Families want a place in the garden to eat and sit out of sun and rain from spring to autumn, without calling a builder. We need a hard top gazebo: a free-standing open shelter on posts, with a solid roof, sold as a kit. It stands outdoors all year on a patio or deck that is already there, often beside timber fences, and should look at home there.

Up to five adults put it up with hand tools and ladders, without cutting, welding or lifting gear. The owner fixes it down with M8 anchors bought to suit the floor. A net and a curtain hang on every side and slide separately. A lamp hangs in the middle. Rain must not drip inside. It is not sold for storms or deep snow.

We make 2,000 a year. We have a joinery shop and a metal shop with coating lines, and regular suppliers of castings, extrusions, mouldings, glazing, fabrics and hardware.

| Item | Target or limit |
|---|---|
| Paved area, roof included | at most 5.0 × 4.3 m |
| Clear floor between the feet | at least 3.5 × 2.9 m |
| Headroom where people walk in | at least 2.00 m |
| Overall height | at most 3.4 m |
| Snow, on plan area | 0.5 kPa |
| Side wind, 15 m/s | 800 N at the post heads |
| Lamp | 120 N |
| Longest piece in the boxes | 2.5 m |
| Heaviest piece to lift | 20 kg |
| Whole kit | at most 350 kg |
| Factory cost | at most €1,000 |

## Design

**What the patio and the weather ask**

I make the roof 4,490 × 3,890 mm. That leaves about 250 and 200 mm of paving outside the eaves, so the run-off lands on the slab. The posts stand at 4,060 × 3,460 mm centres, which leaves 3,870 × 3,270 mm between their feet.

- Snow: 4.49 × 3.89 m × 0.5 kPa = 8.7 kN, or 2.2 kN a post.
- Wind: 800 N over four posts is 200 N each. At 2,080 mm up, that is about 420 N·m at each foot if nothing else stops sway.

**Shape of the roof, and what it must not exceed**

| Question | Taken | Weighed against it | Why that loses |
|---|---|---|---|
| Roof form | four slopes, 600 mm ridge | gable | its ridge beam carries half the snow over 4.06 m: 4.35 × 4.06 / 8 = 2.2 kN·m, in a spliced member |
| Pitch | 25° | 35° | about 3.46 m high, over the limit |
| | | 15° | spreading thrust rises by tan 25° / tan 15° = 1.7 |
| Hips | two lengths, meeting at a ring | one length | 2.74 m, too long for the box |
| Roof frame | steel tube | aluminium tube | dearer, and the same sections sag three times as far |
| Skin | painted steel sheet | clear plastic sheet | lets the sun through |
| Posts | hollow, glued cedar | solid cedar | takes 47% more timber, all of it hidden in the core |
| Sway | knee braces | stiff feet | 420 N·m in a few screws at the end of a post |

The mass limit also settles the gauges. Solid posts would add about 22 kg and a 0.8 mm lower skin about 27 kg. Together they would take the kit from 322 to 371 kg.

**Holding the roof's feet together**

A hip slopes at 18.2°. If it carries a whole quarter of the snow, evenly spread, it pushes outwards with 2.2 / 2 / tan 18.2° = 3.3 kN, or 2.3 kN along each beam. The beams, 30 × 120 mm cedar, are the ties.

Each lower hip lies in a saddle straight above its post. A short stem carries the saddle on a 5 mm plate. Two straps on this plate reach down the post's inner faces and lie under the nuts of the M10 through bolts, so thrust and lift reach bolts that cross the grain. Screws into end grain only locate the plate.

The rafters lean on the ring, which works in compression. They are 40 × 20 × 1.5 mm tubes laid flat, as deep as the purlins, so that all the tops lie in one plane under the panels. The lower hips are 30 × 30 × 1.5 mm; I estimate about 140 MPa in them at full snow, against a yield of 235, still to be tested.

**Beams that fit in a box**

Each long beam has three pieces, the longest 2 × (1,040 + 72.5) = 2,225 mm. Two halves would also fit, but would put the joint under the middle rafter. Each short beam has two halves, jointed at mid-span, and the plate buried in that joint rises to carry the only rafter there.

A joint is a half lap: 13.5 mm of wood, 3 mm of steel, 13.5 mm of wood. Four M8 bolts squeeze it against T-nuts, and an L-shaped cap bridges it inside and below.

Held by hand until it is bolted, a beam could drop on someone. So a flat 3 mm hook, screwed on top of each beam end, first hangs it on the post head: its wider tip drops into a notch in the post's top plate. The eight hooks add some cost in small steel parts.

**Sway**

A brace at 45° meets the post about 384 mm below the beam's middle. It takes at most 200 × 2,080 / 384 = 1.1 kN sideways, or 1.5 kN along its length. When it pushes, its shoulders bear on the wood and its screws and bolts stop it from sliding along the post and beam; when it pulls, they hold it alone.

With the usual 1.5 on wind, each end must hold 1.5 × 1.5 = 2.25 kN. Two screws only 18 mm deep would bear about 2 kN. So two 8 mm screws go 43 mm into the post, through its board and into a block glued in the hollow. They stand 32 mm from the post's edge; at 20 mm they would pass the hollow by only 1 mm. At the beam, two M10 bolts go right through. The brace's laps are 15 mm thick. In cedar that bears 23 MPa, the yield formulas of EN 1995-1-1 give:

- Screws, which bend: 2 × 0.75 × 15 × 6.4 × 23 = 3.3 kN.
- Bolts, which tilt: 2 × 0.57 × 15 × 10 × 23 = 3.9 kN.

These are characteristic values. For gusts outdoors the same standard allows 0.9 / 1.3 of them: 2.3 kN at the screws, 2.7 kN at the bolts. The screws keep no reserve, so each brace needs a third one in the post, which isn't in the model yet.

**Keeping rain out**

The lower slopes carry 34 ribbed panels. Their 12 mm ribs, 300 mm apart, nest at the side joints, which lifts each joint above the running water. The four upper panels are smooth and lap 90 mm over the ribbed ones. Caps cover the hips and the ridge. Rubber washers seal the bolts that stand in the rain. The eave flashing forms a gutter with slots, and the eave rails and rafter tails have weep holes.

**Threads, play and hanging things**

A 1.5 mm wall holds one and a half turns of M6 thread, so the tubes carry rivet nuts. Brackets and tabs have slots with 4 mm of travel, so the steel can be squared on the wood.

Two 19 mm bars, 36 mm apart, run from each side's middle rafter to the hips, for net and curtain. The outer one passes 13 mm under the rafters. The lamp hook is 6 mm wire screwed into a bar under the ridge cap.

**Materials and processes at 2,000 a year**

| Family | Material | Process | What it asks of the shape |
|---|---|---|---|
| Post boards and blocks | cedar | sawn, glued bare, drilled and stained as a post | long-grain glue faces |
| Beams, braces | cedar | sawn, routed, drilled, stained | laps open at the end |
| Hips, rafters, ring, purlins, rails | S235 tube | sawn, welded, powder-coated | stock sections, vented ends |
| Purlin and eave-rail tabs | S355, 4 mm | stamped | holes away from edges |
| Hip forks | S355, 4 mm | blanked, folded | 8 mm inside radius, bends across the rolling direction |
| Plates in large numbers | S235, 1.5 to 5 mm | stamped, some folded | one thickness each |
| Corner caps, short-beam brackets, ridge connector | S235, 1.5 to 3 mm | laser-cut, folded | bend reliefs |
| Eave flashings | DC01, 1 to 1.5 mm | laser-cut, folded | open section |
| Straight ribbed panels | galvanised, 0.6 mm | roll-formed | one constant section |
| Larger slanted panels, hip caps | galvanised, 0.6 mm | pressed, trimmed | open ribs |
| Corner panels | galvanised, 0.6 mm | laser-cut, folded | a single rib |
| Smooth panels | galvanised, 0.8 mm | laser-cut | flat |
| Base covers | polypropylene | injection-moulded | 2.5 mm wall, 1° draft |

Bolts, screws, washers, T-nuts, rivet nuts and nylon spacers are bought. The ridge's foam strips are cut from extruded stock.

**Order of assembly**

1. Screw a foot plate to each post, then slide a cover on from the top.
2. Splice the beams and screw on their hooks. Stand the posts, fit their top plates, lower the beams until the hooks hang on the post heads, and bolt them on with the corner caps.
3. Fit the braces, and check level and diagonals.
4. Bolt up the lower hips and ring, then rafters, netting rails, purlins and eave flashings.
5. Add the upper hips, ridge connector and upper purlins.
6. Close the upper roof from ladders in the open bays: smooth panels, upper hip caps, ridge cap.
7. Slide the ribbed panels up under it, and bolt on the lower hip caps.
8. Anchor the feet and lower the covers.

**Check against the brief**

| Target | Verdict |
|---|---|
| Paved area | met: 4.49 × 3.89 m |
| Clear floor | met: 3.87 × 3.27 m |
| Headroom | not shown under load: between the braces, 2,020 mm under the wood and 2,014 mm under the splice caps' screw heads, where wood at 2,000 mm would leave only 1,994; the beams' sag, still to be worked out and measured, may take 14 mm of that, or the posts must grow |
| Height | met: 3,025 mm |
| Snow | to be tested; the eave rails' tabs should reach yield at about 1.5 times the load |
| Side wind | to be tested, with a third screw: two should bear only 2.3 kN, where 2.25 kN is needed |
| Lamp | to be tested; wire at about 120 × 16 / 21 + 4 = 95 MPa |
| Longest piece | met: 2,225 mm |
| Heaviest piece | met: a post with its foot plate, about 12 kg |
| Whole kit | 322 kg as drawn; net, curtain and packing are still to be weighed, and may add 28 kg |
| Net and curtain | two bars along each half of a side, closed at both ends, so net and curtain come in halves, on rings that open; sliding to be tested |
| Dry inside | to be tested |
| Outdoors all year | open: wet cedar corrodes the zinc-plated lag screws, splice bolts and T-nuts, so every fastener in the wood must be stainless; the coatings' life is to be tested |
| Five adults, hand tools | nothing is cut, welded or craned; a trial build must confirm it |
| Cost | not costed: parts and hours must be priced against €1,000 before release; steel tube, hollow posts and shared small plates serve it |

Weak spots I don't accept:

- The brace joints are only calculated. If they tear out, the roof can fold sideways onto people, so a test at 2.25 × 1.3 / 0.9 = 3.25 kN holds up the release.
- The short beams are jointed where they bend most. Whether the joint holds the rafter's load and the hips' pull together must be worked out, and the lap lengthened if it doesn't.
- Each foot plate is held by four screws, so lift depends on them and on the owner's anchors. Both must be sized for the lift at 15 m/s, not yet calculated.

Weak spots I accept:

- The eave tabs have no reserve beyond that 1.5, so deep snow must be cleared.
- No bolts show at the middle purlin, so under suction the full-length ribbed panels span from eave to ring.
- The eave rails' bolts at the hips need an open spanner.

design.py (build123d, millimetres) builds the pieces and their assembly, and ends with product, the parts list, where each made piece names the folder of its shop programs. Its other words: bodies: what moves as one, the first standing still; joins: how the copies of a body hold; order: each copy with the way it comes from, and how far; carries: the load of its use; yearly: how many are made in a year; spec: the ratings, loads, sizes and flows of such a product. Part 1 of 2:

FILE: design.py
"""Hard top gazebo, 13 x 15 ft: cedar posts, beams and braces under a bolted, hipped steel roof."""
from contextlib import contextmanager
from math import asin, atan, atan2, cos, degrees, radians, sin, sqrt, tan

from build123d import *


# Posts and beams
LENGTH, WIDTH = 4250, 3650
COVER, COVER_SKIRT, COVER_TOP, COVER_H = 190, 45, 148, 71
COVER_WALL, COVER_DRAFT, COVER_PLAY = 2.5, 1, 1.5
POST, BOARD, POST_CHAMFER = 140, 25, 3
HEAD_BLOCK, FOOT_BLOCK, BRACE_BLOCK = 200, 100, 180
FOOT, FOOT_TAB, FOOT_TAB_H, FOOT_PLAY, FOOT_SCREW_Z, ANCHOR_PITCH = 189, 32, 48, 0.5, 34, 160
BEAM_Z, BEAM_H, BEAM_T, BEAM_EASE = 2020, 120, 30, 2
SPLICE_X, SPLICE_PITCH, BOLT_ROWS = 1040, 90, 60
FACE_PLATE, SPLICE_CAP, CORNER_CAP, CAP_FLANGE = 120, 300, 175, 26
LAP, CAP_SCREW_X, CAP_EDGE_X, WINDOW, WINDOW_PITCH = 145, 115, (100, 130), 24, (84, 64)
BRACE_Z, BRACE_W, BRACE_LAP, BRACE_ANGLE, BRACE_SCREW_X, BRACE_SCREW_Z, BRACE_PITCH = 1625, 100, 72, 45, 32, 40, 45
BRACE_RISE, BRACE_SCREW_TOP = 505, 340
POST_PLATE, POST_PLATE_T, POST_SCREW_X, STRAP_W, STRAP_EDGE = 136, 5, 25, 50, 20
HANGER, HANGER_SCREW_X, HANGER_NECK, HANGER_HEAD, HANGER_PLAY = (40, 24), 13, 7, (13, 25, 37), 1.5
SADDLE, SADDLE_PITCH, SADDLE_EAR, SADDLE_PLAY = 116, 92, 26, 0.4

# Roof: on a slope x runs along the eave, v up from the eave, w out from the top of the rafters
PITCH, EAVE_R, EAVE_Z = 25, 1935, 2130
FASCIA_TOP, TAIL_COVER, CORNER_COVER, RAFTER_PITCH = 20, 60, 68, 600
RIB_PITCH, RIB_H, RIB_CREST, RIB_ANGLE = 300, 12, 10, 60
SMOOTH_V, SMOOTH_W, SMOOTH_BOLT_V = (1250, 2040), 15, 1265
SMOOTH_BOLT_X = {"long": (175, 575, 975), "short": (225, 675)}
LOWER_CAP_W, LOWER_CAP_X, UPPER_CAP_X = 21, (36, 45), (42, 46)
UPPER_CAP_Y, NOTCH = (1620, 2750), (48, 14)
LOWER_CAP_BOLTS, UPPER_CAP_BOLT = (170, 1020), 1870
RIDGE_W, RIDGE_FLAT, RIDGE_EDGE = 29, 85, 185
CLOSURE, CLOSURE_INSET, SPACER, SPACER_H = (12, 17), 70, (6.2, 10), {"Lower": 22, "Upper": 14}
PANEL_V, PANEL_GAP, PANEL_TIP, NOSE = (8, 1340), 7, 250, 60
LUG_V, LUG_GAP, LUG_W = {"Lower": (110, 440, 770, 1100), "Upper": (1470, 1870)}, 26, 24
EAVE_V, PURLIN_V, RING_V, UPPER_PURLIN_V, HIP_END = 24, 620, 1300, 1650, 2740
HIP_TUBE, RAFTER_TUBE, RING_TUBE = (30, 30, 1.5), (40, 20, 1.5), (50, 30, 1.5)
PURLIN_TUBE, RAIL_TUBE, STEM_TUBE, BAR_TUBE = (20, 20, 2), (20, 20, 1.5), (30, 50, 2), (19, 1.2)
HIP_DROP, HIP_TAB_BOLT, RAFTER_TAB_BOLT, TAB_EDGE = 4, 46, 28, 12
FORK_FLAT, FORK_RADIUS, FORK_WING, FORK_BOLTS, RING_END, LIP_V = 21, 8, 92, (85, 110), 695, (1255, 1347)
BRACKET_BOLT_V, BRACKET_SCREW_X, RAFTER_BOLT_X = (140, 162), (38, 63), 32
GUTTER, FASCIA_INSET, DRAIN, DRAIN_PITCH, WEEP_INSET = 22, 57, (30, 7), 100, 5.5
BAR_PITCH, BAR_DROP = 36, 42
RIDGE_BAR, RIDGE_BOLT_X, RIDGE_TAB, RIDGE_TAB_BOLTS = 500, 200, 40, (25, 60)
HOOK_D, HOOK_R, HOOK_SHANK, HOOK_THREAD, HOOK_TURNS, HOOK_TIP = 6, 16, 45, 28, (60, 240), 12

# Sheet gauges, and holes for the standard fasteners
RIBBED_T, SMOOTH_T, TRIM_T, CAP_T, BRACKET_T, PLATE_T, TAB_T, PRESS_RADIUS = 0.6, 0.8, 1, 1.5, 2, 3, 4, 1.5
M6_HOLE, M8_HOLE, M10_HOLE, SCREW_HOLE, PANEL_HOLE, VENT, SLOT_TRAVEL = 6.6, 9, 11, 5.5, 9, 4, 4
SCREW_PILOT, CAP_PILOT, BRACE_PILOT, LAG_PILOT = (3.2, 38), (3.2, 25), (5.5, 45), (6.5, 50)  # diameter and depth
RIVET_NUT = 9.2, 12  # the hole is 9.06 once coated, and the nut's 8.9 shank swells to fill it
T_NUT, T_NUT_FLANGE = (10, 8), (22, 1.5)
WASHER_8, WASHER_10, SEAL, SEAL_SQUEEZE = (8.4, 16, 1.6), (10.5, 20, 2), (6, 16, 2), 0.4

# Sizes that follow
RIDGE, POST_R, POST_TOP, CORE = (LENGTH - WIDTH) / 2, (WIDTH - COVER) / 2, BEAM_Z + BEAM_H, POST - 2 * BOARD
BEAM_R, BEAM_MID = POST_R + (POST + BEAM_T) / 2, BEAM_Z + BEAM_H / 2
BRACE_SPAN = BRACE_W / sin(radians(BRACE_ANGLE))
SIN, COS = sin(radians(PITCH)), cos(radians(PITCH))
HIP_SLOPE, HIP_ROLL = atan(SIN / COS / sqrt(2)), asin(SIN / sqrt(2))
KNEE_SLOPE, KNEE_HALF, KNEE_SKEW = atan(SIN / COS * sqrt(2)), asin(COS / sqrt(2)), atan(SIN)
HIP_HALF, HIP_AXIS, HIP_BOTTOM = HIP_TUBE[0] / 2, -HIP_DROP - HIP_TUBE[1] / 2, -HIP_DROP - HIP_TUBE[1]
RAFTER_HALF, RAFTER_H = RAFTER_TUBE[0] / 2, RAFTER_TUBE[1]
UPPER_LIFT, FORK_DEPTH = SMOOTH_W / cos(HIP_ROLL), FORK_FLAT * tan(KNEE_HALF)
FORK_V = RING_V - TAB_T, RING_V + RING_TUBE[0]
EXTRA = {"long": RIDGE, "short": 0}
RAFTERS = {"long": (-RAFTER_PITCH, 0, RAFTER_PITCH), "short": (0,)}
LAYER, SEAL_SET = {"Lower": 0, "Upper": SMOOTH_W}, SEAL[2] - SEAL_SQUEEZE
HANDS = {-1: "left", 1: "right"}


def reach(v, w=0, gap=0):
    """Half the width of a short slope at v and w, to a gap beside the hip."""
    return EAVE_R - v * COS + w * SIN - gap * sqrt(2)


def up_hip(v, w=0, gap=0):
    """How far up the hip that point lies."""
    return (sqrt(2) * (v * COS - w * SIN) + gap) * cos(HIP_SLOPE) + (v * SIN + w * COS) * sin(HIP_SLOPE)


def up_slope(r, w=0):
    """The v that lies r from the ridge in plan."""
    return (EAVE_R - r + w * SIN) / COS


def height(r, w=0):
    """Height above the floor of the layer w, r from the ridge in plan."""
    return EAVE_Z + up_slope(r, w) * SIN + w * COS


def over_hip(x, w):
    """Height over the hip's line of the layer w, x beside it."""
    return (w - x * sin(HIP_ROLL)) / cos(HIP_ROLL)


def setback(angle, t, radius=None):
    """From the sharp outer corner to the start of a bend; inside radii are one thickness, unless given."""
    return (t + (radius or t)) * tan(radians(angle / 2))


# Frames. A fastener's z points out of the face that it enters.
DOWN, FRONT, BACK, FLIP = Rot(180, 0, 0), Rot(90, 0, 0), Rot(-90, 0, 0), Rot(0, 180, 0)
SIDEWAYS = {hand: Rot(0, 90 * hand, 0) * Rot(0, 0, 90) for hand in HANDS}
SLOPE = Pos(0, -EAVE_R, EAVE_Z) * Rot(PITCH, 0, 0)
HIP = Pos(-EAVE_R, -EAVE_R, EAVE_Z) * Rot(0, 0, -45) * Rot(degrees(HIP_SLOPE), 0, 0)
WING = HIP.inverse() * SLOPE * Pos(-EAVE_R, 0, 0)  # the slope, seen from its left hip
KNEE = Rot(90 + degrees(KNEE_SLOPE - HIP_SLOPE), 0, 0)  # square to the corner of fascias or ring, seen from the hip
POST_FACES = {1: Location(), -1: Rot(0, 0, -90)}  # the two outer faces, by the way that their beam runs
RIDGE_TOP = height(RIDGE_FLAT, RIDGE_W)
RIDGE_SEAT = RIDGE_TOP - TRIM_T - RING_TUBE[0]
SADDLE_Y = (sqrt(2) * (EAVE_R - POST_R) + (HIP_BOTTOM - BRACKET_T) * sin(HIP_SLOPE)) / cos(HIP_SLOPE)
SADDLE_HALF = HIP_HALF + SADDLE_PLAY + BRACKET_T

# Fasteners of a post
THROUGH_BOLTS = [face * Pos(0, -POST / 2, BEAM_MID + hand * BOLT_ROWS / 2) * FRONT for hand, face in POST_FACES.items()]
LOCK_NUTS = [at * Pos(0, 0, -POST) * DOWN for at in THROUGH_BOLTS]
LAG_SCREWS = [face * Pos(0, -POST / 2, BEAM_MID - hand * BOLT_ROWS / 2) * FRONT for hand, face in POST_FACES.items()]
BRACE_FEET = {hand: face * Pos(hand * POST / 2, -POST / 2, BRACE_Z) * FRONT for hand, face in POST_FACES.items()}
BRACE_LOW = [(-BRACE_SCREW_X, BRACE_SCREW_Z + i * BRACE_PITCH) for i in range(2)]
BRACE_HIGH = [(BRACE_SCREW_TOP + i * BRACE_PITCH, BEAM_MID - BRACE_Z) for i in range(2)]
FOOT_SCREWS = [Rot(0, 0, a) * Pos(0, -POST / 2, FOOT_SCREW_Z) * FRONT for a in range(0, 360, 90)]
HEAD_SCREWS = [face * Pos(s * POST_SCREW_X, (BOARD - POST) / 2) for face in POST_FACES.values() for s in HANDS]

# Fasteners of a splice and of a rafter bracket
SPLICE_GRID = [(s * SPLICE_PITCH / 2, k * BOLT_ROWS / 2) for s in HANDS for k in HANDS]
SPLICE_BOLTS = [Pos(x, -BEAM_T / 2, z) * FRONT for x, z in SPLICE_GRID]
T_NUTS = [Pos(x, BEAM_T / 2, z) * BACK for x, z in SPLICE_GRID]
CAP_SCREWS = [Pos(i * CAP_SCREW_X, BEAM_T / 2, k * BOLT_ROWS / 2) * BACK for i in (-1, 0, 1) for k in HANDS]
EDGE_SCREWS = [Pos(s * x, 0, -BEAM_H / 2) * DOWN for s in HANDS for x in CAP_EDGE_X]
BRACKET_SCREWS = [Pos(s * x, 0) for s in HANDS for x in BRACKET_SCREW_X]
HANGER_SCREWS = [Pos(s * HANGER_SCREW_X, 0) for s in HANDS]
BRACKET_BOLTS = [Pos(0, v, -RAFTER_H) * DOWN * Rot(0, 0, 90) for v in BRACKET_BOLT_V]
ON_BEAM = Pos(0, BEAM_R, -POST_TOP) * SLOPE  # the slope, seen from the top of its beam


def hip_side(y, hand):
    return Pos(hand * HIP_HALF, y, HIP_AXIS) * SIDEWAYS[hand]


def hip_tab(v, hand, w=0):
    """Where a purlin's tab is bolted to the hip: above the eave rail, below the others."""
    y = up_hip(v, w - RAFTER_H / 2, HIP_HALF + TAB_T)
    return hip_side(y + HIP_TAB_BOLT, hand) if v == EAVE_V else hip_side(y - HIP_TAB_BOLT, hand) * Rot(0, 0, 180)


def rafter_side(v, hand):
    return Pos(hand * RAFTER_HALF, v, -RAFTER_H / 2) * SIDEWAYS[hand]


def hip_lugs(tier):
    """Where the panels' slanting edges are bolted to a hip, under its cap."""
    lug = Pos(LUG_GAP, 0, over_hip(LUG_GAP, 0)) * Rot(0, degrees(HIP_ROLL), 0)
    return [Pos(0, up_hip(v, LAYER[tier], LUG_GAP)) * Rot(0, 0, a) * lug for v in LUG_V[tier] for a in (0, 180)]


def ring_bolts(size):
    """Lower forks, rafters and upper forks on a ring member."""
    def row(xs, v, facing):
        return [Pos(s * x, v - RING_V, -RING_TUBE[1] / 2) * facing for s in HANDS for x in xs]
    lower, upper = ([EXTRA[size] + reach(v) - x for x in FORK_BOLTS] for v in FORK_V)
    return row(lower, RING_V, FRONT), row([x + RAFTER_BOLT_X for x in RAFTERS[size]], RING_V, FRONT), row(upper, FORK_V[1], BACK)


def smooth_bolts(size):
    return [Pos(s * x, SMOOTH_BOLT_V - RING_V, SMOOTH_W) for s in HANDS for x in SMOOTH_BOLT_X[size]]


def purlin_length(v, size):
    """From the outermost rafter's tab to the hip's, or between two rafters."""
    if size == "middle":
        return RAFTER_PITCH - 2 * (RAFTER_HALF + TAB_T)
    return EXTRA[size] + reach(v, -RAFTER_H / 2, HIP_HALF + TAB_T) - RAFTERS[size][-1] - RAFTER_HALF - TAB_T


def fascia_length(size):
    corner = 0 if size == "middle" else EAVE_R - FASCIA_INSET - reach(EAVE_V, -RAFTER_H / 2, HIP_HALF + TAB_T)
    return purlin_length(EAVE_V, size) + corner


def eave_bolts(size, hand):
    """One in the middle of each bay of the ribbed panels."""
    bays = range(1, int(purlin_length(EAVE_V, size) // RIB_PITCH) + 1)
    return [Pos(hand * (i * RIB_PITCH - RAFTER_HALF - TAB_T), 0, RAFTER_H / 2) for i in bays]


# Fasteners of the roof frame
SADDLE_BOLTS = {hand: [hip_side(SADDLE_Y + s * SADDLE_PITCH / 2, hand) for s in HANDS] for hand in HANDS}
RAIL_EYE = (HIP * SADDLE_BOLTS[1][1] * Pos(0, 0, SADDLE_HALF - HIP_HALF + BRACKET_T)).position
RAIL_V = up_slope(-RAIL_EYE.Y, -RAFTER_H / 2)
RIDGE_TAB_Y = (RIDGE_SEAT - EAVE_Z - (HIP_BOTTOM + UPPER_LIFT) * cos(HIP_SLOPE)) / sin(HIP_SLOPE)
RIDGE_TAB_HOLES = [Pos(0, RIDGE_TAB_Y - y, HIP_BOTTOM) * DOWN for y in RIDGE_TAB_BOLTS]
RIDGE_BOLTS = [Pos(i * RIDGE_BOLT_X, 0) * DOWN for i in (-1, 1, 0)]
TAB_BOLT_V = {EAVE_V: [EAVE_V + RAFTER_TAB_BOLT], PURLIN_V: [PURLIN_V + s * RAFTER_TAB_BOLT for s in HANDS]}
RAFTER_NUTS = [Pos(0, EAVE_V), *BRACKET_BOLTS,
               *[rafter_side(v, hand) for hand in HANDS for v in (*TAB_BOLT_V[EAVE_V], RAIL_V, *TAB_BOLT_V[PURLIN_V])]]
LOWER_HIP_NUTS = [*[Pos(0, y, -HIP_DROP) for y in LOWER_CAP_BOLTS],
                  *[at for hand in HANDS for at in (hip_tab(EAVE_V, hand), hip_tab(PURLIN_V, hand), *SADDLE_BOLTS[hand])]]
UPPER_HIP_NUTS = [Pos(0, UPPER_CAP_BOLT, -HIP_DROP), *RIDGE_TAB_HOLES, *[hip_tab(UPPER_PURLIN_V, hand, SMOOTH_W) for hand in HANDS]]


# Features, added to the part being built
def drill(places, d, depth):
    with Locations(*places):
        Hole(d / 2, depth)


def slot(places, d, depth, travel=SLOT_TRAVEL):
    """Along each place's x; it lets the steel frame be squared on the wood."""
    with BuildSketch(*map(Plane, places)) as slots:
        SlotCenterToCenter(travel, d)
    extrude(slots.sketch, depth, both=True, mode=Mode.SUBTRACT)


def tube(plane, size, length):
    w, h, wall = size
    with BuildSketch(plane) as section:
        RectangleRounded(w, h, 2 * wall)
        RectangleRounded(w - 2 * wall, h - 2 * wall, wall, mode=Mode.SUBTRACT)
    extrude(section.sketch, length, dir=plane.z_dir)


def prism(plane, points, amount, mode=Mode.ADD, both=False):
    with BuildSketch(plane) as outline:
        Polygon(*points, align=None)
    extrude(outline.sketch, amount, dir=plane.z_dir, both=both, mode=mode)


def folded(plane, points, t, length):
    """Sheet t thick along a middle line; inside radii are t, and more in the roofing sheet."""
    with BuildSketch(plane) as section:
        with BuildLine():
            FilletPolyline(*points, radius=(PRESS_RADIUS if t == RIBBED_T else t) + t / 2)
        trace(line_width=t)
    extrude(section.sketch, length, dir=plane.z_dir)


def flange(plane, a, b, angle, t, depth, lean=(0, 0), corner=0, radius=None):
    """Bends up a flange along the edge a-b of the sheet on plane, which lies right of it. Returns the flange's plane."""
    run = Vector(b) - Vector(a)
    edge = plane.location * Pos(a) * Rot(0, 0, degrees(atan2(run.Y, run.X)))
    radius = radius or t
    lift = t + radius if angle > 0 else -radius
    with BuildSketch(Plane(edge * FRONT)) as root:
        Rectangle(run.length, t, align=Align.MIN)
    revolve(root.sketch, Axis((edge * Pos(0, 0, lift)).position, Plane(edge).x_dir * (1 if angle > 0 else -1)), abs(angle))
    bent = Plane(edge * Pos(0, 0, lift) * Rot(angle, 0, 0) * Pos(0, 0, -lift))
    with BuildSketch(bent) as leg:
        Polygon((0, 0), (run.length, 0), (run.length + lean[1], depth), (lean[0], depth), align=None)
        if corner:
            fillet(leg.vertices().group_by(Axis.Y)[-1], corner)
    extrude(leg.sketch, t, dir=bent.z_dir)
    return bent


def mitre(x, hand):
    """Cuts the end of a purlin to the side of the hip."""
    split(bisect_by=Plane((x, 0, 0), z_dir=(-hand, -COS, SIN)))


# Posts: four boards glued round three blocks; the inner two stop short of the post plate's bends
def post_timber(outline, bottom=PLATE_T, top=POST_TOP):
    with BuildPart() as part:
        prism(Plane.XY.offset(bottom), outline, top - bottom)
        drill(THROUGH_BOLTS, M10_HOLE, POST)
        drill(LAG_SCREWS, *LAG_PILOT)
        drill([foot * Pos(hand * x, y) for hand, foot in BRACE_FEET.items() for x, y in BRACE_LOW], *BRACE_PILOT)
        drill(FOOT_SCREWS, *SCREW_PILOT)
        drill([Pos(0, 0, POST_TOP) * at for at in HEAD_SCREWS], *SCREW_PILOT)
    return part.part


def wide_board(s, top=POST_TOP):
    half = [(CORE / 2, POST / 2), (POST / 2 - POST_CHAMFER, POST / 2), (POST / 2, POST / 2 - POST_CHAMFER)]
    return post_timber([(s * x, y) for x, y in half] + [(s * x, -y) for x, y in reversed(half)], top=top)


def narrow_board(s, top=POST_TOP):
    return post_timber([(x * CORE / 2, s * y / 2) for x, y in ((-1, CORE), (1, CORE), (1, POST), (-1, POST))], top=top)


def block(bottom, top):
    return post_timber([(x * CORE / 2, y * CORE / 2) for x, y in ((-1, -1), (1, -1), (1, 1), (-1, 1))], bottom, top)


def make_wide_board_outer(): return wide_board(-1)
def make_wide_board_inner(): return wide_board(1, POST_TOP - POST_PLATE_T)
def make_narrow_board_outer(): return narrow_board(-1)
def make_narrow_board_inner(): return narrow_board(1, POST_TOP - POST_PLATE_T)
def make_head_block(): return block(POST_TOP - HEAD_BLOCK, POST_TOP)
def make_foot_block(): return block(PLATE_T, PLATE_T + FOOT_BLOCK)


def make_brace_block():  # takes the ends of the brace screws
    middle = BRACE_Z + BRACE_SCREW_Z + BRACE_PITCH / 2
    return block(middle - BRACE_BLOCK / 2, middle + BRACE_BLOCK / 2)


def make_foot_plate():  # the corner holes take M8 floor anchors
    root, slit = POST / 2 + FOOT_PLAY + 2 * PLATE_T, 3
    with BuildPart() as part:
        with BuildSketch():
            RectangleRounded(FOOT, FOOT, 4)
            with GridLocations(ANCHOR_PITCH, ANCHOR_PITCH, 2, 2):
                Circle(M8_HOLE / 2, mode=Mode.SUBTRACT)
            with PolarLocations(root, 4):
                Rectangle(FOOT_TAB_H + slit + 1, FOOT_TAB + 2 * slit, align=(Align.MAX, Align.CENTER), mode=Mode.SUBTRACT)
        extrude(amount=PLATE_T)
        for a in range(0, 360, 90):
            flange(Plane(Rot(0, 0, a)), (root, -FOOT_TAB / 2), (root, FOOT_TAB / 2), 90, PLATE_T, FOOT_TAB_H - 2 * PLATE_T, corner=4)
        drill(FOOT_SCREWS, SCREW_HOLE, 2 * PLATE_T)
    return part.part


def cover_body(inside=False):
    """The base cover's outer shape, or its hollow."""
    waist, opening = COVER - 2 * COVER_SKIRT * tan(radians(COVER_DRAFT)), POST + 2 * COVER_PLAY
    levels = [(COVER, 0), (waist, COVER_SKIRT), (COVER_TOP, COVER_H)]
    if inside:
        levels = [(COVER - 2 * COVER_WALL, 0), (waist - 2 * COVER_WALL, COVER_SKIRT - 1), (opening, COVER_H - 1.5), (opening, COVER_H)]
    with BuildPart() as body:
        for size, z in levels:
            with BuildSketch(Plane.XY.offset(z)):
                Rectangle(size, size)
        loft(ruled=True)
        fillet(body.edges().filter_by(lambda e: 0 < e.center().Z < COVER_H and abs(e.center().Z - levels[2][1]) > 0.1), 1.5 if inside else 3)
    return body.part


def make_base_cover():
    with BuildPart() as part:
        add(cover_body())
        add(cover_body(inside=True), mode=Mode.SUBTRACT)
    return part.part

# Beams: the origin is the middle of the lap, or of the middle beam; -y is outside
def beam(left, right, laps, outer, edges, post=None, brackets=()):
    with BuildPart() as part:
        with BuildSketch(Plane.YZ.offset(left)):
            RectangleRounded(BEAM_T, BEAM_H, BEAM_EASE)
        extrude(amount=right - left)
        for x in laps:
            with Locations((x, (BEAM_T - PLATE_T) / 2 * (1 if outer else -1))):
                Box(LAP, BEAM_T, BEAM_H, mode=Mode.SUBTRACT)
            drill([Pos(x, 0) * at for at in SPLICE_BOLTS], M8_HOLE if outer else T_NUT[0], BEAM_T)
            drill([Pos(x, 0) * at for at in CAP_SCREWS + [way * at for way in edges for at in EDGE_SCREWS]], *CAP_PILOT)
            if not outer:
                drill([Pos(x, 0) * at for at in T_NUTS], T_NUT_FLANGE[0] + 1, T_NUT_FLANGE[1])
        for x in brackets:
            drill([Pos(x, 0, BEAM_H / 2) * at for at in BRACKET_SCREWS], *SCREW_PILOT)
        if post:
            split(bisect_by=Plane((left, -BEAM_T / 2, 0), z_dir=(1, -1, 0)))
            drill([Pos(post, -BEAM_T / 2, k * BOLT_ROWS / 2) * FRONT for k in HANDS], M10_HOLE, BEAM_T)
            drill([Pos(post + POST / 2 + x, BEAM_T / 2) * BACK for x, _ in BRACE_HIGH], M10_HOLE, BEAM_T)
            drill([Pos(post, 0) * way * Pos(0, 0, BEAM_H / 2) * at for way in edges for at in HANGER_SCREWS], *CAP_PILOT)
    return part.part


def corner_beam(to_post, outer, edges):
    return beam(CAP_T - BEAM_T - POST / 2 - to_post, LAP / 2, [0], outer, edges, post=-to_post)


def make_end_beam(): return corner_beam(RIDGE + POST_R - SPLICE_X, True, [Location(), FLIP])

def make_side_beam_left(): return corner_beam(POST_R, True, [Location()])
def make_side_beam_right(): return corner_beam(POST_R, False, [FLIP])


def make_middle_beam():
    return beam(-SPLICE_X - LAP / 2, SPLICE_X + LAP / 2, [-SPLICE_X, SPLICE_X], False, [Location()], brackets=RAFTERS["long"])


def brace(hand):
    """Rebated behind at the post and in front at the beam; the grain runs along x."""
    wall, end, under = Plane(Rot(0, 0, -BRACE_ANGLE)), BRACE_RISE - BRACE_LAP, BEAM_Z - BRACE_Z
    with BuildPart() as part:
        prism(wall, [(-BRACE_LAP, 0), (0, 0), (end, end), (end, BRACE_RISE), (BRACE_RISE - BRACE_SPAN, BRACE_RISE),
                     (-BRACE_LAP, BRACE_SPAN - BRACE_LAP)], BEAM_T / 2, both=True)
        with Locations(wall):
            Box(BRACE_RISE, BRACE_RISE, BEAM_T, align=(Align.MAX, Align.MIN, Align.MAX), mode=Mode.SUBTRACT)
            with Locations((0, under)):
                Box(BRACE_RISE, BRACE_RISE, BEAM_T, align=Align.MIN, mode=Mode.SUBTRACT)
        drill([wall.location * Pos(at) for at in BRACE_LOW], M8_HOLE, BEAM_T)
        drill([wall.location * Pos(at) for at in BRACE_HIGH], M10_HOLE, BEAM_T)
        if hand < 0:
            mirror(about=Plane.YZ, mode=Mode.REPLACE)
    return part.part


def make_brace_left(): return brace(1)
def make_brace_right(): return brace(-1)


def make_face_plate():
    with BuildPart() as part:
        with BuildSketch():
            RectangleRounded(FACE_PLATE, BEAM_H, 2)
        extrude(amount=CAP_T)
        drill([Pos(at) for at in SPLICE_GRID], M8_HOLE, CAP_T)
    return part.part


def make_splice_plate():
    with BuildPart() as part:
        with BuildSketch(Plane.XY.offset(-PLATE_T / 2)):
            RectangleRounded(LAP - 2, BEAM_H, 3)
            with Locations([(s * WINDOW_PITCH[0] / 2, 0) for s in HANDS] + [(0, s * WINDOW_PITCH[1] / 2) for s in HANDS]):
                RectangleRounded(WINDOW, WINDOW, 3, mode=Mode.SUBTRACT)
        extrude(amount=PLATE_T)
        drill([Pos(at) for at in SPLICE_GRID], M8_HOLE, PLATE_T)
    return part.part


def make_splice_bracket():
    """A splice plate whose neck rises out of the beam and is bent under the rafter."""
    sheet, fold = Plane.XY.offset(-PLATE_T / 2), 90 - PITCH
    knee = BEAM_R + PLATE_T / 2
    neck = height(knee, -RAFTER_H) - BEAM_MID - setback(fold, PLATE_T)
    with BuildPart() as part:
        add(make_splice_plate())
        prism(sheet, [(-RAFTER_HALF, BEAM_H / 2), (RAFTER_HALF, BEAM_H / 2), (RAFTER_HALF, neck), (-RAFTER_HALF, neck)], PLATE_T)
        depth = BRACKET_BOLT_V[1] + TAB_EDGE - up_slope(knee, -RAFTER_H) - setback(fold, PLATE_T)
        flange(sheet, (-RAFTER_HALF, neck), (RAFTER_HALF, neck), -fold, PLATE_T, depth, corner=4)
        slot([BACK * Pos(0, 0, BEAM_H / 2) * ON_BEAM * at for at in BRACKET_BOLTS], M6_HOLE, 2 * PLATE_T)
    return part.part


def make_splice_cap():
    y, z = (BEAM_T + CAP_T) / 2, -(BEAM_H + CAP_T) / 2
    with BuildPart() as part:
        folded(Plane.YZ.offset(-SPLICE_CAP / 2), [(y, BEAM_H / 2), (y, z), (-BEAM_T / 2, z)], CAP_T, SPLICE_CAP)
        drill(CAP_SCREWS + EDGE_SCREWS, SCREW_HOLE, 2 * CAP_T)
    return part.part


def make_corner_cap():
    """The origin is the lower outer corner of the beams."""
    leg, high = CORNER_CAP - 2 * CAP_T, BEAM_H - CAP_T
    relief, lean = 2 * CAP_T, CAP_FLANGE - 2 * CAP_T
    face = Plane(Pos(CAP_T, 0, CAP_T) * FRONT)
    with BuildPart() as part:
        prism(face, [(0, 0), (leg, 0), (leg, high), (0, high)], CAP_T)
        flange(face, (leg, 0), (relief, 0), -90, CAP_T, CAP_FLANGE, lean=(0, -lean))
        other = flange(face, (0, 0), (0, high), -90, CAP_T, leg)
        flange(other, (0, relief), (0, leg), -90, CAP_T, CAP_FLANGE, lean=(lean, 0))
        post = Pos(POST / 2 + BEAM_T, POST / 2 + BEAM_T, -BEAM_Z)
        drill([post * at * Pos(0, 0, BEAM_T) for at in THROUGH_BOLTS + LAG_SCREWS], M10_HOLE, 2 * CAP_T)
    return part.part


def hanger_head(play=0):
    """Seen from above: a neck from the middle of the beam, and a wider head on the post."""
    neck, (head, near, far) = HANGER_NECK + play, HANGER_HEAD
    half = [(neck, 0), (neck, near - play), (head + play, near - play), (head + play, far + play)]
    return half + [(-x, y) for x, y in reversed(half)]


def make_beam_hook():
    """Hangs a beam on the post head until it is bolted."""
    with BuildPart() as part:
        with BuildSketch():
            RectangleRounded(*HANGER, 3)
        extrude(amount=PLATE_T)
        prism(Plane.XY, hanger_head(), PLATE_T)
        drill(HANGER_SCREWS, SCREW_HOLE, PLATE_T)
    return part.part


# What carries the roof on the wood
def make_post_plate():
    """Two straps reach down the post's inner faces to the through bolts, which take the hip's thrust and lift."""
    root, half = POST / 2 - POST_PLATE_T, STRAP_W / 2
    with BuildPart() as part:
        with BuildSketch():
            with Locations((root, root)):
                RectangleRounded(root + POST_PLATE / 2, root + POST_PLATE / 2, 5, align=Align.MAX)
        extrude(amount=POST_PLATE_T)
        for face, bolt in zip(POST_FACES.values(), LOCK_NUTS):
            depth = POST_TOP - POST_PLATE_T - bolt.position.Z + STRAP_EDGE
            flange(Plane(face), (-half, root), (half, root), -90, POST_PLATE_T, depth, corner=5)
            prism(Plane(face * Pos(0, -(POST + BEAM_T) / 2)), hanger_head(HANGER_PLAY), POST_PLATE_T, Mode.SUBTRACT)  # holds a beam hook
        drill([Pos(0, 0, -POST_TOP) * at for at in LOCK_NUTS], M10_HOLE, 2 * POST_PLATE_T)
        drill(HEAD_SCREWS, SCREW_HOLE, POST_PLATE_T)
        drill([Location()], M6_HOLE, POST_PLATE_T)  # vents the stem
    return part.part


def make_stem():
    top = (HIP * Pos(0, SADDLE_Y, HIP_BOTTOM - BRACKET_T)).position.Z - POST_TOP - POST_PLATE_T
    with BuildPart() as part:
        tube(Plane.XY, STEM_TUBE, 2 * top)
        split(bisect_by=Plane(Pos(0, 0, top) * Rot(degrees(HIP_SLOPE), 0, 0)), keep=Keep.BOTTOM)
    return part.part


def make_saddle():
    x, z = SADDLE_HALF - BRACKET_T / 2, HIP_BOTTOM - BRACKET_T / 2
    with BuildPart() as part:
        folded(Plane.XZ.offset(-SADDLE / 2), [(-x, HIP_BOTTOM + SADDLE_EAR), (-x, z), (x, z), (x, HIP_BOTTOM + SADDLE_EAR)], BRACKET_T, SADDLE)
        drill([Pos(0, -SADDLE_Y) * at for hand in HANDS for at in SADDLE_BOLTS[hand]], M6_HOLE, 2 * BRACKET_T)
    return part.part


def make_rafter_bracket():
    """A sloping web under the rafter, on two cheeks with feet."""
    cheek, half, bend = Plane.YZ.offset(RAFTER_HALF - BRACKET_T), BEAM_T / 2 - 2, 2 * BRACKET_T
    low, high, nose = (tuple((ON_BEAM * Pos(0, v, -RAFTER_H - w)).position)[1:] for v, w in (
        (up_slope(BEAM_R + half, -RAFTER_H - bend), bend), (BRACKET_BOLT_V[1] + TAB_EDGE, bend), (BRACKET_BOLT_V[1] + TAB_EDGE, bend + 10)))
    with BuildPart() as part:
        prism(cheek, [(-half, bend), (half, bend), (half + bend, 3 * bend), nose, high, low], BRACKET_T)
        flange(cheek, low, high, -90, BRACKET_T, RAFTER_HALF - bend)
        flange(cheek, (half, bend), (-half, bend), 90, BRACKET_T, BRACKET_SCREW_X[1] + TAB_EDGE - RAFTER_HALF - BRACKET_T, corner=4)
        mirror(about=Plane.YZ)
        slot(BRACKET_SCREWS, SCREW_HOLE, 2 * BRACKET_T)
        slot([ON_BEAM * at for at in BRACKET_BOLTS], M6_HOLE, 2 * BRACKET_T)
    return part.part


# Hips, ring and rafters: steel tube with rivet nuts and welded end fittings
def hip(start, end, nuts):
    with BuildPart() as part:
        tube(Plane(Pos(0, 0, HIP_AXIS) * BACK), HIP_TUBE, HIP_END)
        split(bisect_by=Plane(start), keep=Keep.BOTTOM)
        if end:
            split(bisect_by=Plane(end))
        drill(nuts, RIVET_NUT[0], 2 * HIP_TUBE[2])
    return part.part


def make_lower_hip():
    return hip(KNEE * Pos(0, 0, -HIP_HALF * tan(KNEE_HALF)), Pos(0, up_hip(FORK_V[0])) * KNEE * Pos(0, 0, -FORK_DEPTH), LOWER_HIP_NUTS)


def make_upper_hip():
    return hip(Pos(0, up_hip(FORK_V[1]), -UPPER_LIFT) * KNEE * Pos(0, 0, -FORK_DEPTH - TAB_T), None, UPPER_HIP_NUTS)


def make_panel_lug():
    """Welded to the side of a hip, flush under the panel."""
    root = (LUG_GAP - HIP_HALF - BRACKET_T * sin(HIP_ROLL)) / cos(HIP_ROLL)
    with BuildPart() as part:
        with BuildSketch():
            with Locations(((TAB_EDGE - root) / 2, 0)):
                RectangleRounded(TAB_EDGE + root, LUG_W, 2)
        extrude(amount=-BRACKET_T)
        Hole(RIVET_NUT[0] / 2)
    return part.part


def fork(top):
    """Two wings on the faces of the ring, and a flat between them for the hip; the high-yield steel takes a wide bend."""
    sheet, back = Plane.XY.offset(-FORK_DEPTH - TAB_T), setback(degrees(KNEE_HALF), TAB_T, FORK_RADIUS)
    x, rise = FORK_FLAT - back, (FORK_FLAT / cos(KNEE_HALF) + back) * sin(KNEE_SKEW)
    low, high = ((w - rise) / cos(KNEE_SKEW) for w in (1 - RING_TUBE[1], top))
    with BuildPart() as part:
        prism(sheet, [(0, low), (x, low), (x, high), (0, high)], TAB_T)
        flange(sheet, (x, high), (x, low), -degrees(KNEE_HALF), TAB_T, FORK_WING * cos(KNEE_SKEW), [FORK_WING * sin(KNEE_SKEW)] * 2, 3, FORK_RADIUS)
        drill([KNEE.inverse() * WING * Pos(x, 0, -RING_TUBE[1] / 2) * FRONT for x in FORK_BOLTS], M6_HOLE, 2 * TAB_T)
        mirror(about=Plane.YZ)
    return part.part


def make_lower_fork(): return fork(-1)
def make_upper_fork(): return fork(SMOOTH_W - 2)


def ring(size):
    half = EXTRA[size] + RING_END
    with BuildPart() as part:
        tube(Plane(Pos(-half, RING_TUBE[0] / 2, -RING_TUBE[1] / 2) * SIDEWAYS[1]), RING_TUBE, 2 * half)
        drill(sum(ring_bolts(size), []), RIVET_NUT[0], 2 * RING_TUBE[2])
    return part.part


def ring_lip(size):
    """Traps the top ends of the full-length ribbed panels, and carries the smooth ones on nuts that stand clear of the ring."""
    half, y, z = EXTRA[size] + RING_END, LIP_V[1] - RING_V - CAP_T / 2, SMOOTH_W - CAP_T / 2
    with BuildPart() as part:
        folded(Plane.YZ.offset(-half), [(y, 0), (y, z), (LIP_V[0] - RING_V, z)], CAP_T, 2 * half)
        drill(smooth_bolts(size), RIVET_NUT[0], 2 * CAP_T)
    return part.part


def make_ring_long(): return ring("long")
def make_ring_short(): return ring("short")
def make_ring_lip_long(): return ring_lip("long")
def make_ring_lip_short(): return ring_lip("short")


def make_rafter():
    with BuildPart() as part:
        tube(Plane(Pos(0, 0, -RAFTER_H / 2) * BACK), RAFTER_TUBE, RING_V - TAB_T)
        drill(RAFTER_NUTS, RIVET_NUT[0], 2 * RAFTER_TUBE[2])
        drill([Pos(0, WEEP_INSET, -RAFTER_H) * DOWN], VENT, 2 * RAFTER_TUBE[2])  # drains the tail
    return part.part


def tab(left, right, width, bolts, vent):
    """Welded over the end of a tube, which it vents."""
    with BuildPart() as part:
        with BuildSketch():
            with Locations(((left + right) / 2, 0)):
                RectangleRounded(right - left, width, 2)
        extrude(amount=TAB_T)
        slot([Pos(x, 0) for x in bolts], M6_HOLE, 2 * TAB_T)
        drill([Pos(vent, 0)], VENT, TAB_T)
    return part.part


def make_rafter_plate(): return tab(-RAFTER_BOLT_X - TAB_EDGE, RAFTER_BOLT_X + TAB_EDGE, RING_TUBE[1], [-RAFTER_BOLT_X, RAFTER_BOLT_X], 0)
def make_rafter_tab(): return tab(-RAFTER_TAB_BOLT - TAB_EDGE, TAB_EDGE, RAFTER_H, [0], -RAFTER_TAB_BOLT)
def make_purlin_tab(): return tab(-RAFTER_TAB_BOLT - TAB_EDGE, RAFTER_TAB_BOLT + TAB_EDGE, RAFTER_H, [-RAFTER_TAB_BOLT, RAFTER_TAB_BOLT], 0)
def make_hip_tab(): return tab(-HIP_TAB_BOLT - 1.5 * TAB_EDGE, TAB_EDGE, HIP_TUBE[1] - 4, [0], -HIP_TAB_BOLT)


# Purlins, eave rails and netting rails: the origin is the end at the rafter, or the middle of an upper purlin
def purlin(v, size, hand=1):
    length, section = purlin_length(v, size), RAIL_TUBE if v == EAVE_V else PURLIN_TUBE
    with BuildPart() as part:
        tube(Plane(SIDEWAYS[hand]), section, length + (0 if size == "middle" else section[0]))
        if size != "middle":
            mitre(hand * length, hand)
        if v == EAVE_V:
            drill(eave_bolts(size, hand), RIVET_NUT[0], 2 * section[2])
            weep = Pos(0, -section[0] / 2, WEEP_INSET - section[1]) * FRONT  # from the rail's lowest corner into the gutter
            drill([at * weep for at in eave_bolts(size, hand)], VENT, 2 * section[2])
    return part.part


def upper_purlin(size):
    half = EXTRA[size] + reach(UPPER_PURLIN_V, SMOOTH_W - RAFTER_H / 2, HIP_HALF + TAB_T)
    with BuildPart() as part:
        tube(Plane.YZ.offset(-half - RAIL_TUBE[0]), RAIL_TUBE, 2 * (half + RAIL_TUBE[0]))
        for hand in HANDS:
            mitre(hand * half, hand)
    return part.part


def make_purlin_long_left(): return purlin(PURLIN_V, "long", -1)
def make_purlin_long_right(): return purlin(PURLIN_V, "long")
def make_purlin_short_left(): return purlin(PURLIN_V, "short", -1)
def make_purlin_short_right(): return purlin(PURLIN_V, "short")
def make_purlin_middle(): return purlin(PURLIN_V, "middle")
def make_eave_rail_long_left(): return purlin(EAVE_V, "long", -1)
def make_eave_rail_long_right(): return purlin(EAVE_V, "long")
def make_eave_rail_short_left(): return purlin(EAVE_V, "short", -1)
def make_eave_rail_short_right(): return purlin(EAVE_V, "short")
def make_eave_rail_middle(): return purlin(EAVE_V, "middle")
def make_upper_purlin_long(): return upper_purlin("long")
def make_upper_purlin_short(): return upper_purlin("short")


def netting_bar(size, s):
    length = EXTRA[size] - RAIL_EYE.X + s * BAR_PITCH / 2 - RAFTER_HALF - BRACKET_T
    with BuildPart() as part:
        with BuildSketch(Plane.YZ):
            Circle(BAR_TUBE[0] / 2)
            Circle(BAR_TUBE[0] / 2 - BAR_TUBE[1], mode=Mode.SUBTRACT)
        extrude(amount=length + BAR_TUBE[0])
        split(bisect_by=Plane((length, 0, 0), z_dir=(-1, -1, 0)))
    return part.part


def make_netting_bar_long_outer(): return netting_bar("long", 1)
def make_netting_bar_long_inner(): return netting_bar("long", -1)
def make_netting_bar_short_outer(): return netting_bar("short", 1)
def make_netting_bar_short_inner(): return netting_bar("short", -1)


def make_rail_plate():
    with BuildPart() as part:
        with BuildSketch():
            Polygon((0, 0), *[(s * (BAR_PITCH - 3), k * 4 - BAR_DROP) for s, k in ((-1, 1), (-1, -1), (1, -1), (1, 1))], align=None)
            offset(amount=RAFTER_H / 2 - 1)
        extrude(amount=BRACKET_T)
        Hole(M6_HOLE / 2)
        drill([Pos(s * (BAR_PITCH + VENT) / 2, -BAR_DROP) for s in HANDS], VENT, BRACKET_T)
    return part.part

# The eave
def fascia(size):
    """Its flange is welded under the eave rail and makes a gutter."""
    length, y, z = fascia_length(size), TRIM_T / 2, -RAFTER_H - TRIM_T / 2
    with BuildPart() as part:
        folded(Plane.YZ.offset(-length / 2), [(y, FASCIA_TOP), (y, z), (GUTTER, z)], TRIM_T, length)
        with BuildSketch(Plane(Pos(0, PANEL_V[0] + 1, z))):
            with GridLocations(DRAIN_PITCH, 0, int(length // DRAIN_PITCH), 1):
                SlotOverall(*DRAIN)
        extrude(amount=TRIM_T, both=True, mode=Mode.SUBTRACT)
    return part.part


def make_fascia_long(): return fascia("long")
def make_fascia_short(): return fascia("short")
def make_fascia_middle(): return fascia("middle")


def make_tail_cover():
    y, z = -CAP_T / 2, -RAFTER_H - 1.5 * CAP_T
    with BuildPart() as part:
        folded(Plane.YZ.offset(-TAIL_COVER / 2), [(y, FASCIA_TOP), (y, z), (GUTTER, z)], CAP_T, TAIL_COVER)
    return part.part


def make_corner_cover():
    """The origin is the corner of the eave."""
    back = CAP_T * tan(KNEE_HALF) / cos(KNEE_SKEW)
    low, high = ((back - w * SIN, w) for w in (-RAFTER_H - 2 * CAP_T, FASCIA_TOP))
    with BuildPart() as part:
        prism(Plane.XZ, [low, (low[0] + CORNER_COVER, low[1]), (high[0] + CORNER_COVER, high[1]), high], CAP_T)
        flange(Plane.XZ, low, high, -2 * degrees(KNEE_HALF), CAP_T, CORNER_COVER * cos(KNEE_SKEW), [-CORNER_COVER * sin(KNEE_SKEW)] * 2)
    return part.part


# Roof panels
def rib(x, under=False, edge=0):
    """Middle line of a rib. A rib at the left or right edge ends on its flank; an under rib nests in its neighbour's."""
    sink, slant = (RIBBED_T + 0.1) * under, tan(radians(RIB_ANGLE))
    top, crest = RIB_H - RIBBED_T / 2 - sink, RIB_CREST / 2 - sink * tan(radians(RIB_ANGLE / 2))
    feet = {s: 3 if s == edge else RIBBED_T / 2 for s in HANDS}
    return [(x - crest - (top - feet[-1]) / slant, feet[-1]), (x - crest, top), (x + crest, top), (x + crest + (top - feet[1]) / slant, feet[1])]


def ribbed_panel(section, bays, start=None, hand=1):
    """The origin is the lower end of the inner rib, which lies start from the end of the ridge on a panel at a hip."""
    length, edge = PANEL_V[1] - PANEL_V[0], EAVE_V - PANEL_V[0]
    with BuildPart() as part:
        folded(Plane.XZ.offset(-length), section, RIBBED_T, length)
        drill([Pos((i + 0.5) * RIB_PITCH, edge) for i in range(bays)], PANEL_HOLE, 1)
        if start:
            lugs = [(reach(v, 0, LUG_GAP) - start, v - PANEL_V[0]) for v in LUG_V["Lower"]]
            drill([Pos(x, y) for x, y in lugs if 0 < x < bays * RIB_PITCH], PANEL_HOLE, 1)
            split(bisect_by=Plane((reach(PANEL_V[0], 0, PANEL_GAP) - start, 0, 0), z_dir=(-1, -COS, 0)))
        if hand < 0:
            mirror(about=Plane.YZ, mode=Mode.REPLACE)
    return part.part

# Each panel laps over its left neighbour
TWO_BAYS = {hand: rib(0, hand < 0, -1) + rib(RIB_PITCH) + rib(2 * RIB_PITCH, hand > 0, 1) for hand in HANDS}
CORNER_BAY = {hand: rib(0, hand < 0, -1) + [(PANEL_TIP, RIBBED_T / 2)] for hand in HANDS}
HIP_PANELS = {"Large": 1.5 * RIB_PITCH, "Medium": 3.5 * RIB_PITCH, "Corner": 5.5 * RIB_PITCH}


def make_narrow_panel(): return ribbed_panel(rib(0, edge=-1) + rib(RIB_PITCH, True, 1), 1)
def make_wide_panel(): return ribbed_panel(TWO_BAYS[1], 2)
def make_large_panel_left(): return ribbed_panel(TWO_BAYS[-1], 2, HIP_PANELS["Large"], -1)
def make_large_panel_right(): return ribbed_panel(TWO_BAYS[1], 2, HIP_PANELS["Large"])
def make_medium_panel_left(): return ribbed_panel(TWO_BAYS[-1], 2, HIP_PANELS["Medium"], -1)
def make_medium_panel_right(): return ribbed_panel(TWO_BAYS[1], 2, HIP_PANELS["Medium"])
def make_corner_panel_left(): return ribbed_panel(CORNER_BAY[-1], 1, HIP_PANELS["Corner"], -1)
def make_corner_panel_right(): return ribbed_panel(CORNER_BAY[1], 1, HIP_PANELS["Corner"])


def smooth_panel(size):
    half = [(EXTRA[size] + reach(v, SMOOTH_W, PANEL_GAP), v - RING_V) for v in SMOOTH_V]
    with BuildPart() as part:
        with BuildSketch(Plane.XY.offset(SMOOTH_W)) as outline:
            Polygon(*half, *[(-x, y) for x, y in reversed(half)], align=None)
            fillet(outline.vertices(), 3)
        extrude(amount=SMOOTH_T)
        lugs = [Pos(s * (EXTRA[size] + reach(v, SMOOTH_W, LUG_GAP)), v - RING_V, SMOOTH_W) for v in LUG_V["Upper"] for s in HANDS]
        drill(smooth_bolts(size) + lugs, PANEL_HOLE, 2 * SMOOTH_T)
    return part.part


def make_smooth_panel_long(): return smooth_panel("long")
def make_smooth_panel_short(): return smooth_panel("short")


# Hip caps and ridge
def cap_section(seat, xs, top, foot):
    """A flat crest on the spacers' seat, two wings along the slopes, and two legs that stand on the panels."""
    z, wing = seat + RIBBED_T / 2, top - RIBBED_T / 2
    half = [((wing - z * cos(HIP_ROLL)) / sin(HIP_ROLL), z), (xs[0], over_hip(xs[0], wing)), (xs[1], over_hip(xs[1], foot + RIBBED_T / 3))]
    return [(-x, z) for x, z in reversed(half)] + half


LOWER_CAP = cap_section(SPACER_H["Lower"] - HIP_DROP, LOWER_CAP_X, LOWER_CAP_W, RIBBED_T)
UPPER_CAP = cap_section(SPACER_H["Upper"] - HIP_DROP + UPPER_LIFT, UPPER_CAP_X, RIDGE_W - TRIM_T, SMOOTH_W + SMOOTH_T)


def make_lower_hip_cap():
    x, z = LOWER_CAP[-1]
    with BuildPart() as part:
        folded(Plane.XZ.offset(-UPPER_CAP_Y[0] - NOSE), LOWER_CAP, RIBBED_T, UPPER_CAP_Y[0] + NOSE)
        split(bisect_by=Plane.YZ)
        split(bisect_by=Plane((0, PANEL_V[0] / 2, 0), z_dir=(-1, 1, 0)))
        for i in range(3):
            y = up_hip(up_slope(HIP_PANELS["Medium"] + i * RIB_PITCH + (x - 2) * sqrt(2)), 0, x - 2)
            prism(Plane.YZ, [(y - NOTCH[0] / 2, z - 1), (y + NOTCH[0] / 2, z - 1), (y + NOTCH[0] / 2 - 6, z + NOTCH[1]),
                             (y - NOTCH[0] / 2 + 6, z + NOTCH[1])], 2 * x, Mode.SUBTRACT)
        with Locations((LOWER_CAP_X[0] - 3, UPPER_CAP_Y[0] - 5)):  # the nose goes under the upper cap
            Box(x, 2 * NOSE, 2 * x, align=(Align.MIN, Align.MIN, Align.CENTER), mode=Mode.SUBTRACT)
        mirror(about=Plane.YZ)
        drill([Pos(0, y, LOWER_CAP[2][1]) for y in LOWER_CAP_BOLTS], M6_HOLE, 1)
    return part.part


def make_upper_hip_cap():
    with BuildPart() as part:
        folded(Plane.XZ.offset(-UPPER_CAP_Y[1]), UPPER_CAP, RIBBED_T, UPPER_CAP_Y[1] - UPPER_CAP_Y[0])
        drill([Pos(0, UPPER_CAP_BOLT, UPPER_CAP[2][1])], M6_HOLE, 1)
    return part.part


def make_ridge_cap():  # the corner seams are welded shut, but drawn open
    """A flat top with four wings."""
    r, top = RIDGE_FLAT - setback(PITCH, TRIM_T), Plane.XY.offset(-TRIM_T)
    depth = (RIDGE_EDGE - RIDGE_FLAT) / COS - setback(PITCH, TRIM_T)
    with BuildPart() as part:
        with BuildSketch(top):
            Rectangle(2 * (RIDGE + r), 2 * r)
        extrude(amount=TRIM_T)
        for a, half, out in ((0, RIDGE + r, r), (90, r, RIDGE + r), (180, RIDGE + r, r), (270, r, RIDGE + r)):
            flange(Plane(Rot(0, 0, a) * top.location), (-half, out), (half, out), -PITCH, TRIM_T, depth, (-depth * COS, depth * COS))
    return part.part


def ridge_closure(size):
    """Foam under the cap's edge, squeezed onto the smooth panel between the hip caps."""
    with BuildPart() as part:
        Box(2 * (EXTRA[size] + RIDGE_EDGE - CLOSURE_INSET), *CLOSURE, align=(Align.CENTER, Align.MIN, Align.MAX))
    return part.part


def make_ridge_closure_long(): return ridge_closure("long")
def make_ridge_closure_short(): return ridge_closure("short")


def make_ridge_bar():
    with BuildPart() as part:
        tube(Plane(Pos(-RIDGE_BAR / 2, 0, RING_TUBE[0] / 2) * Rot(0, 90, 0)), RING_TUBE, RIDGE_BAR)
        drill(RIDGE_BOLTS, RIVET_NUT[0], 2 * RING_TUBE[2])
    return part.part


def make_ridge_connector():
    """Four tabs carry the upper hips, and four upstands the top edges of the smooth panels."""
    sheet, fold = Plane.XY.offset(-BRACKET_T), degrees(HIP_SLOPE)
    knee = -(HIP * Pos(0, RIDGE_TAB_Y, HIP_BOTTOM + UPPER_LIFT)).position.Y - setback(fold, BRACKET_T) / sqrt(2)
    near, far = knee - RIDGE_TAB / sqrt(8), knee + RIDGE_TAB / sqrt(8)
    upstand = height(far + 2 * BRACKET_T, SMOOTH_W) - RIDGE_SEAT - BRACKET_T
    with BuildPart() as part:
        prism(sheet, [(0, 0), (RIDGE + far, 0), (RIDGE + far, near), (RIDGE + near, far), (0, far)], BRACKET_T)
        flange(sheet, (RIDGE + near, far), (RIDGE + far, near), -fold, BRACKET_T, RIDGE_TAB_BOLTS[1] + TAB_EDGE, corner=4)
        flange(sheet, (0, far), (RIDGE + near - TAB_EDGE, far), 90, BRACKET_T, upstand)
        flange(sheet, (RIDGE + far, near - TAB_EDGE), (RIDGE + far, 0), 90, BRACKET_T, upstand)
        drill([Pos(RIDGE, 0, -RIDGE_SEAT) * Rot(0, 0, 180) * HIP * Pos(0, 0, UPPER_LIFT) * at for at in RIDGE_TAB_HOLES], M6_HOLE, 2 * BRACKET_T)
        mirror(about=Plane.YZ)
        mirror(about=Plane.XZ)
        drill(RIDGE_BOLTS, M6_HOLE, 2 * BRACKET_T)
    return part.part


def make_hook():
    with BuildPart() as part:
        with BuildLine(Plane.XZ):
            shank = Line((0, 0), (0, -HOOK_SHANK))
            neck = JernArc(shank @ 1, shank % 1, HOOK_R, HOOK_TURNS[0])
            eye = JernArc(neck @ 1, neck % 1, HOOK_R, -HOOK_TURNS[1])
            Line(eye @ 1, eye @ 1 + (eye % 1) * HOOK_TIP)
        with BuildSketch():
            Circle(HOOK_D / 2)
        sweep()
    return part.part


# Bought fasteners
def screw(d, length, head, head_h, flange_d=0, hexagon=True, point=0):
    with BuildPart() as part:
        with BuildSketch():
            RegularPolygon(head / 2, 6, major_radius=False) if hexagon else Circle(head / 2)
        extrude(amount=head_h)
        if not hexagon:
            chamfer(part.edges().sort_by(Axis.Z)[-1], head_h / 3)
        if flange_d:
            Cylinder(flange_d / 2, 1.2, align=(Align.CENTER, Align.CENTER, Align.MIN))
        with BuildSketch(Plane.XZ):
            Polygon((0, 0), (0, -length), (d / 10 if point else d / 2 - 0.6, -length), (d / 2, (point or 0.6) - length), (d / 2, 0), align=None)
        revolve(axis=Axis.Z)
    return part.part


def washer(bore, d, t):
    with BuildPart() as part:
        with BuildSketch():
            Circle(d / 2)
            Circle(bore / 2, mode=Mode.SUBTRACT)
        extrude(amount=t)
    return part.part


def nut(d, flats, h):
    with BuildPart() as part:
        with BuildSketch():
            RegularPolygon(flats / 2, 6, major_radius=False)
            Circle(d / 2, mode=Mode.SUBTRACT)
        extrude(amount=h)
    return part.part


def make_t_nut():  # without its prongs
    with BuildPart() as part:
        add(washer(8, T_NUT_FLANGE[0], -T_NUT_FLANGE[1]))
        add(washer(8, T_NUT[0], -T_NUT_FLANGE[1] - T_NUT[1]))
    return part.part


def make_panel_bolt():  # with its captive rubber washer, as squeezed
    with BuildPart() as part:
        add(make_flange_bolt(12))
        Cylinder(SEAL[1] / 2, SEAL_SET, align=(Align.CENTER, Align.CENTER, Align.MAX))
    return part.part


def make_flange_bolt(length): return screw(6, length, 10, 6.6, flange_d=14.2)  # DIN 6921
def make_pan_screw(d, length): return screw(d, length, 1.9 * d, 0.83 * d, hexagon=False, point=0.8 * d)


# Building it: where each copy goes, in the order in which it is put there.
# Welds are MIG fillets, made before coating; the posts are glued bare, with a waterproof wood glue, then drilled and stained.
PLACES, ORDER, JOINS = {}, [], []


def direction(frame, way):
    return (frame * Pos(way)).position - frame.position
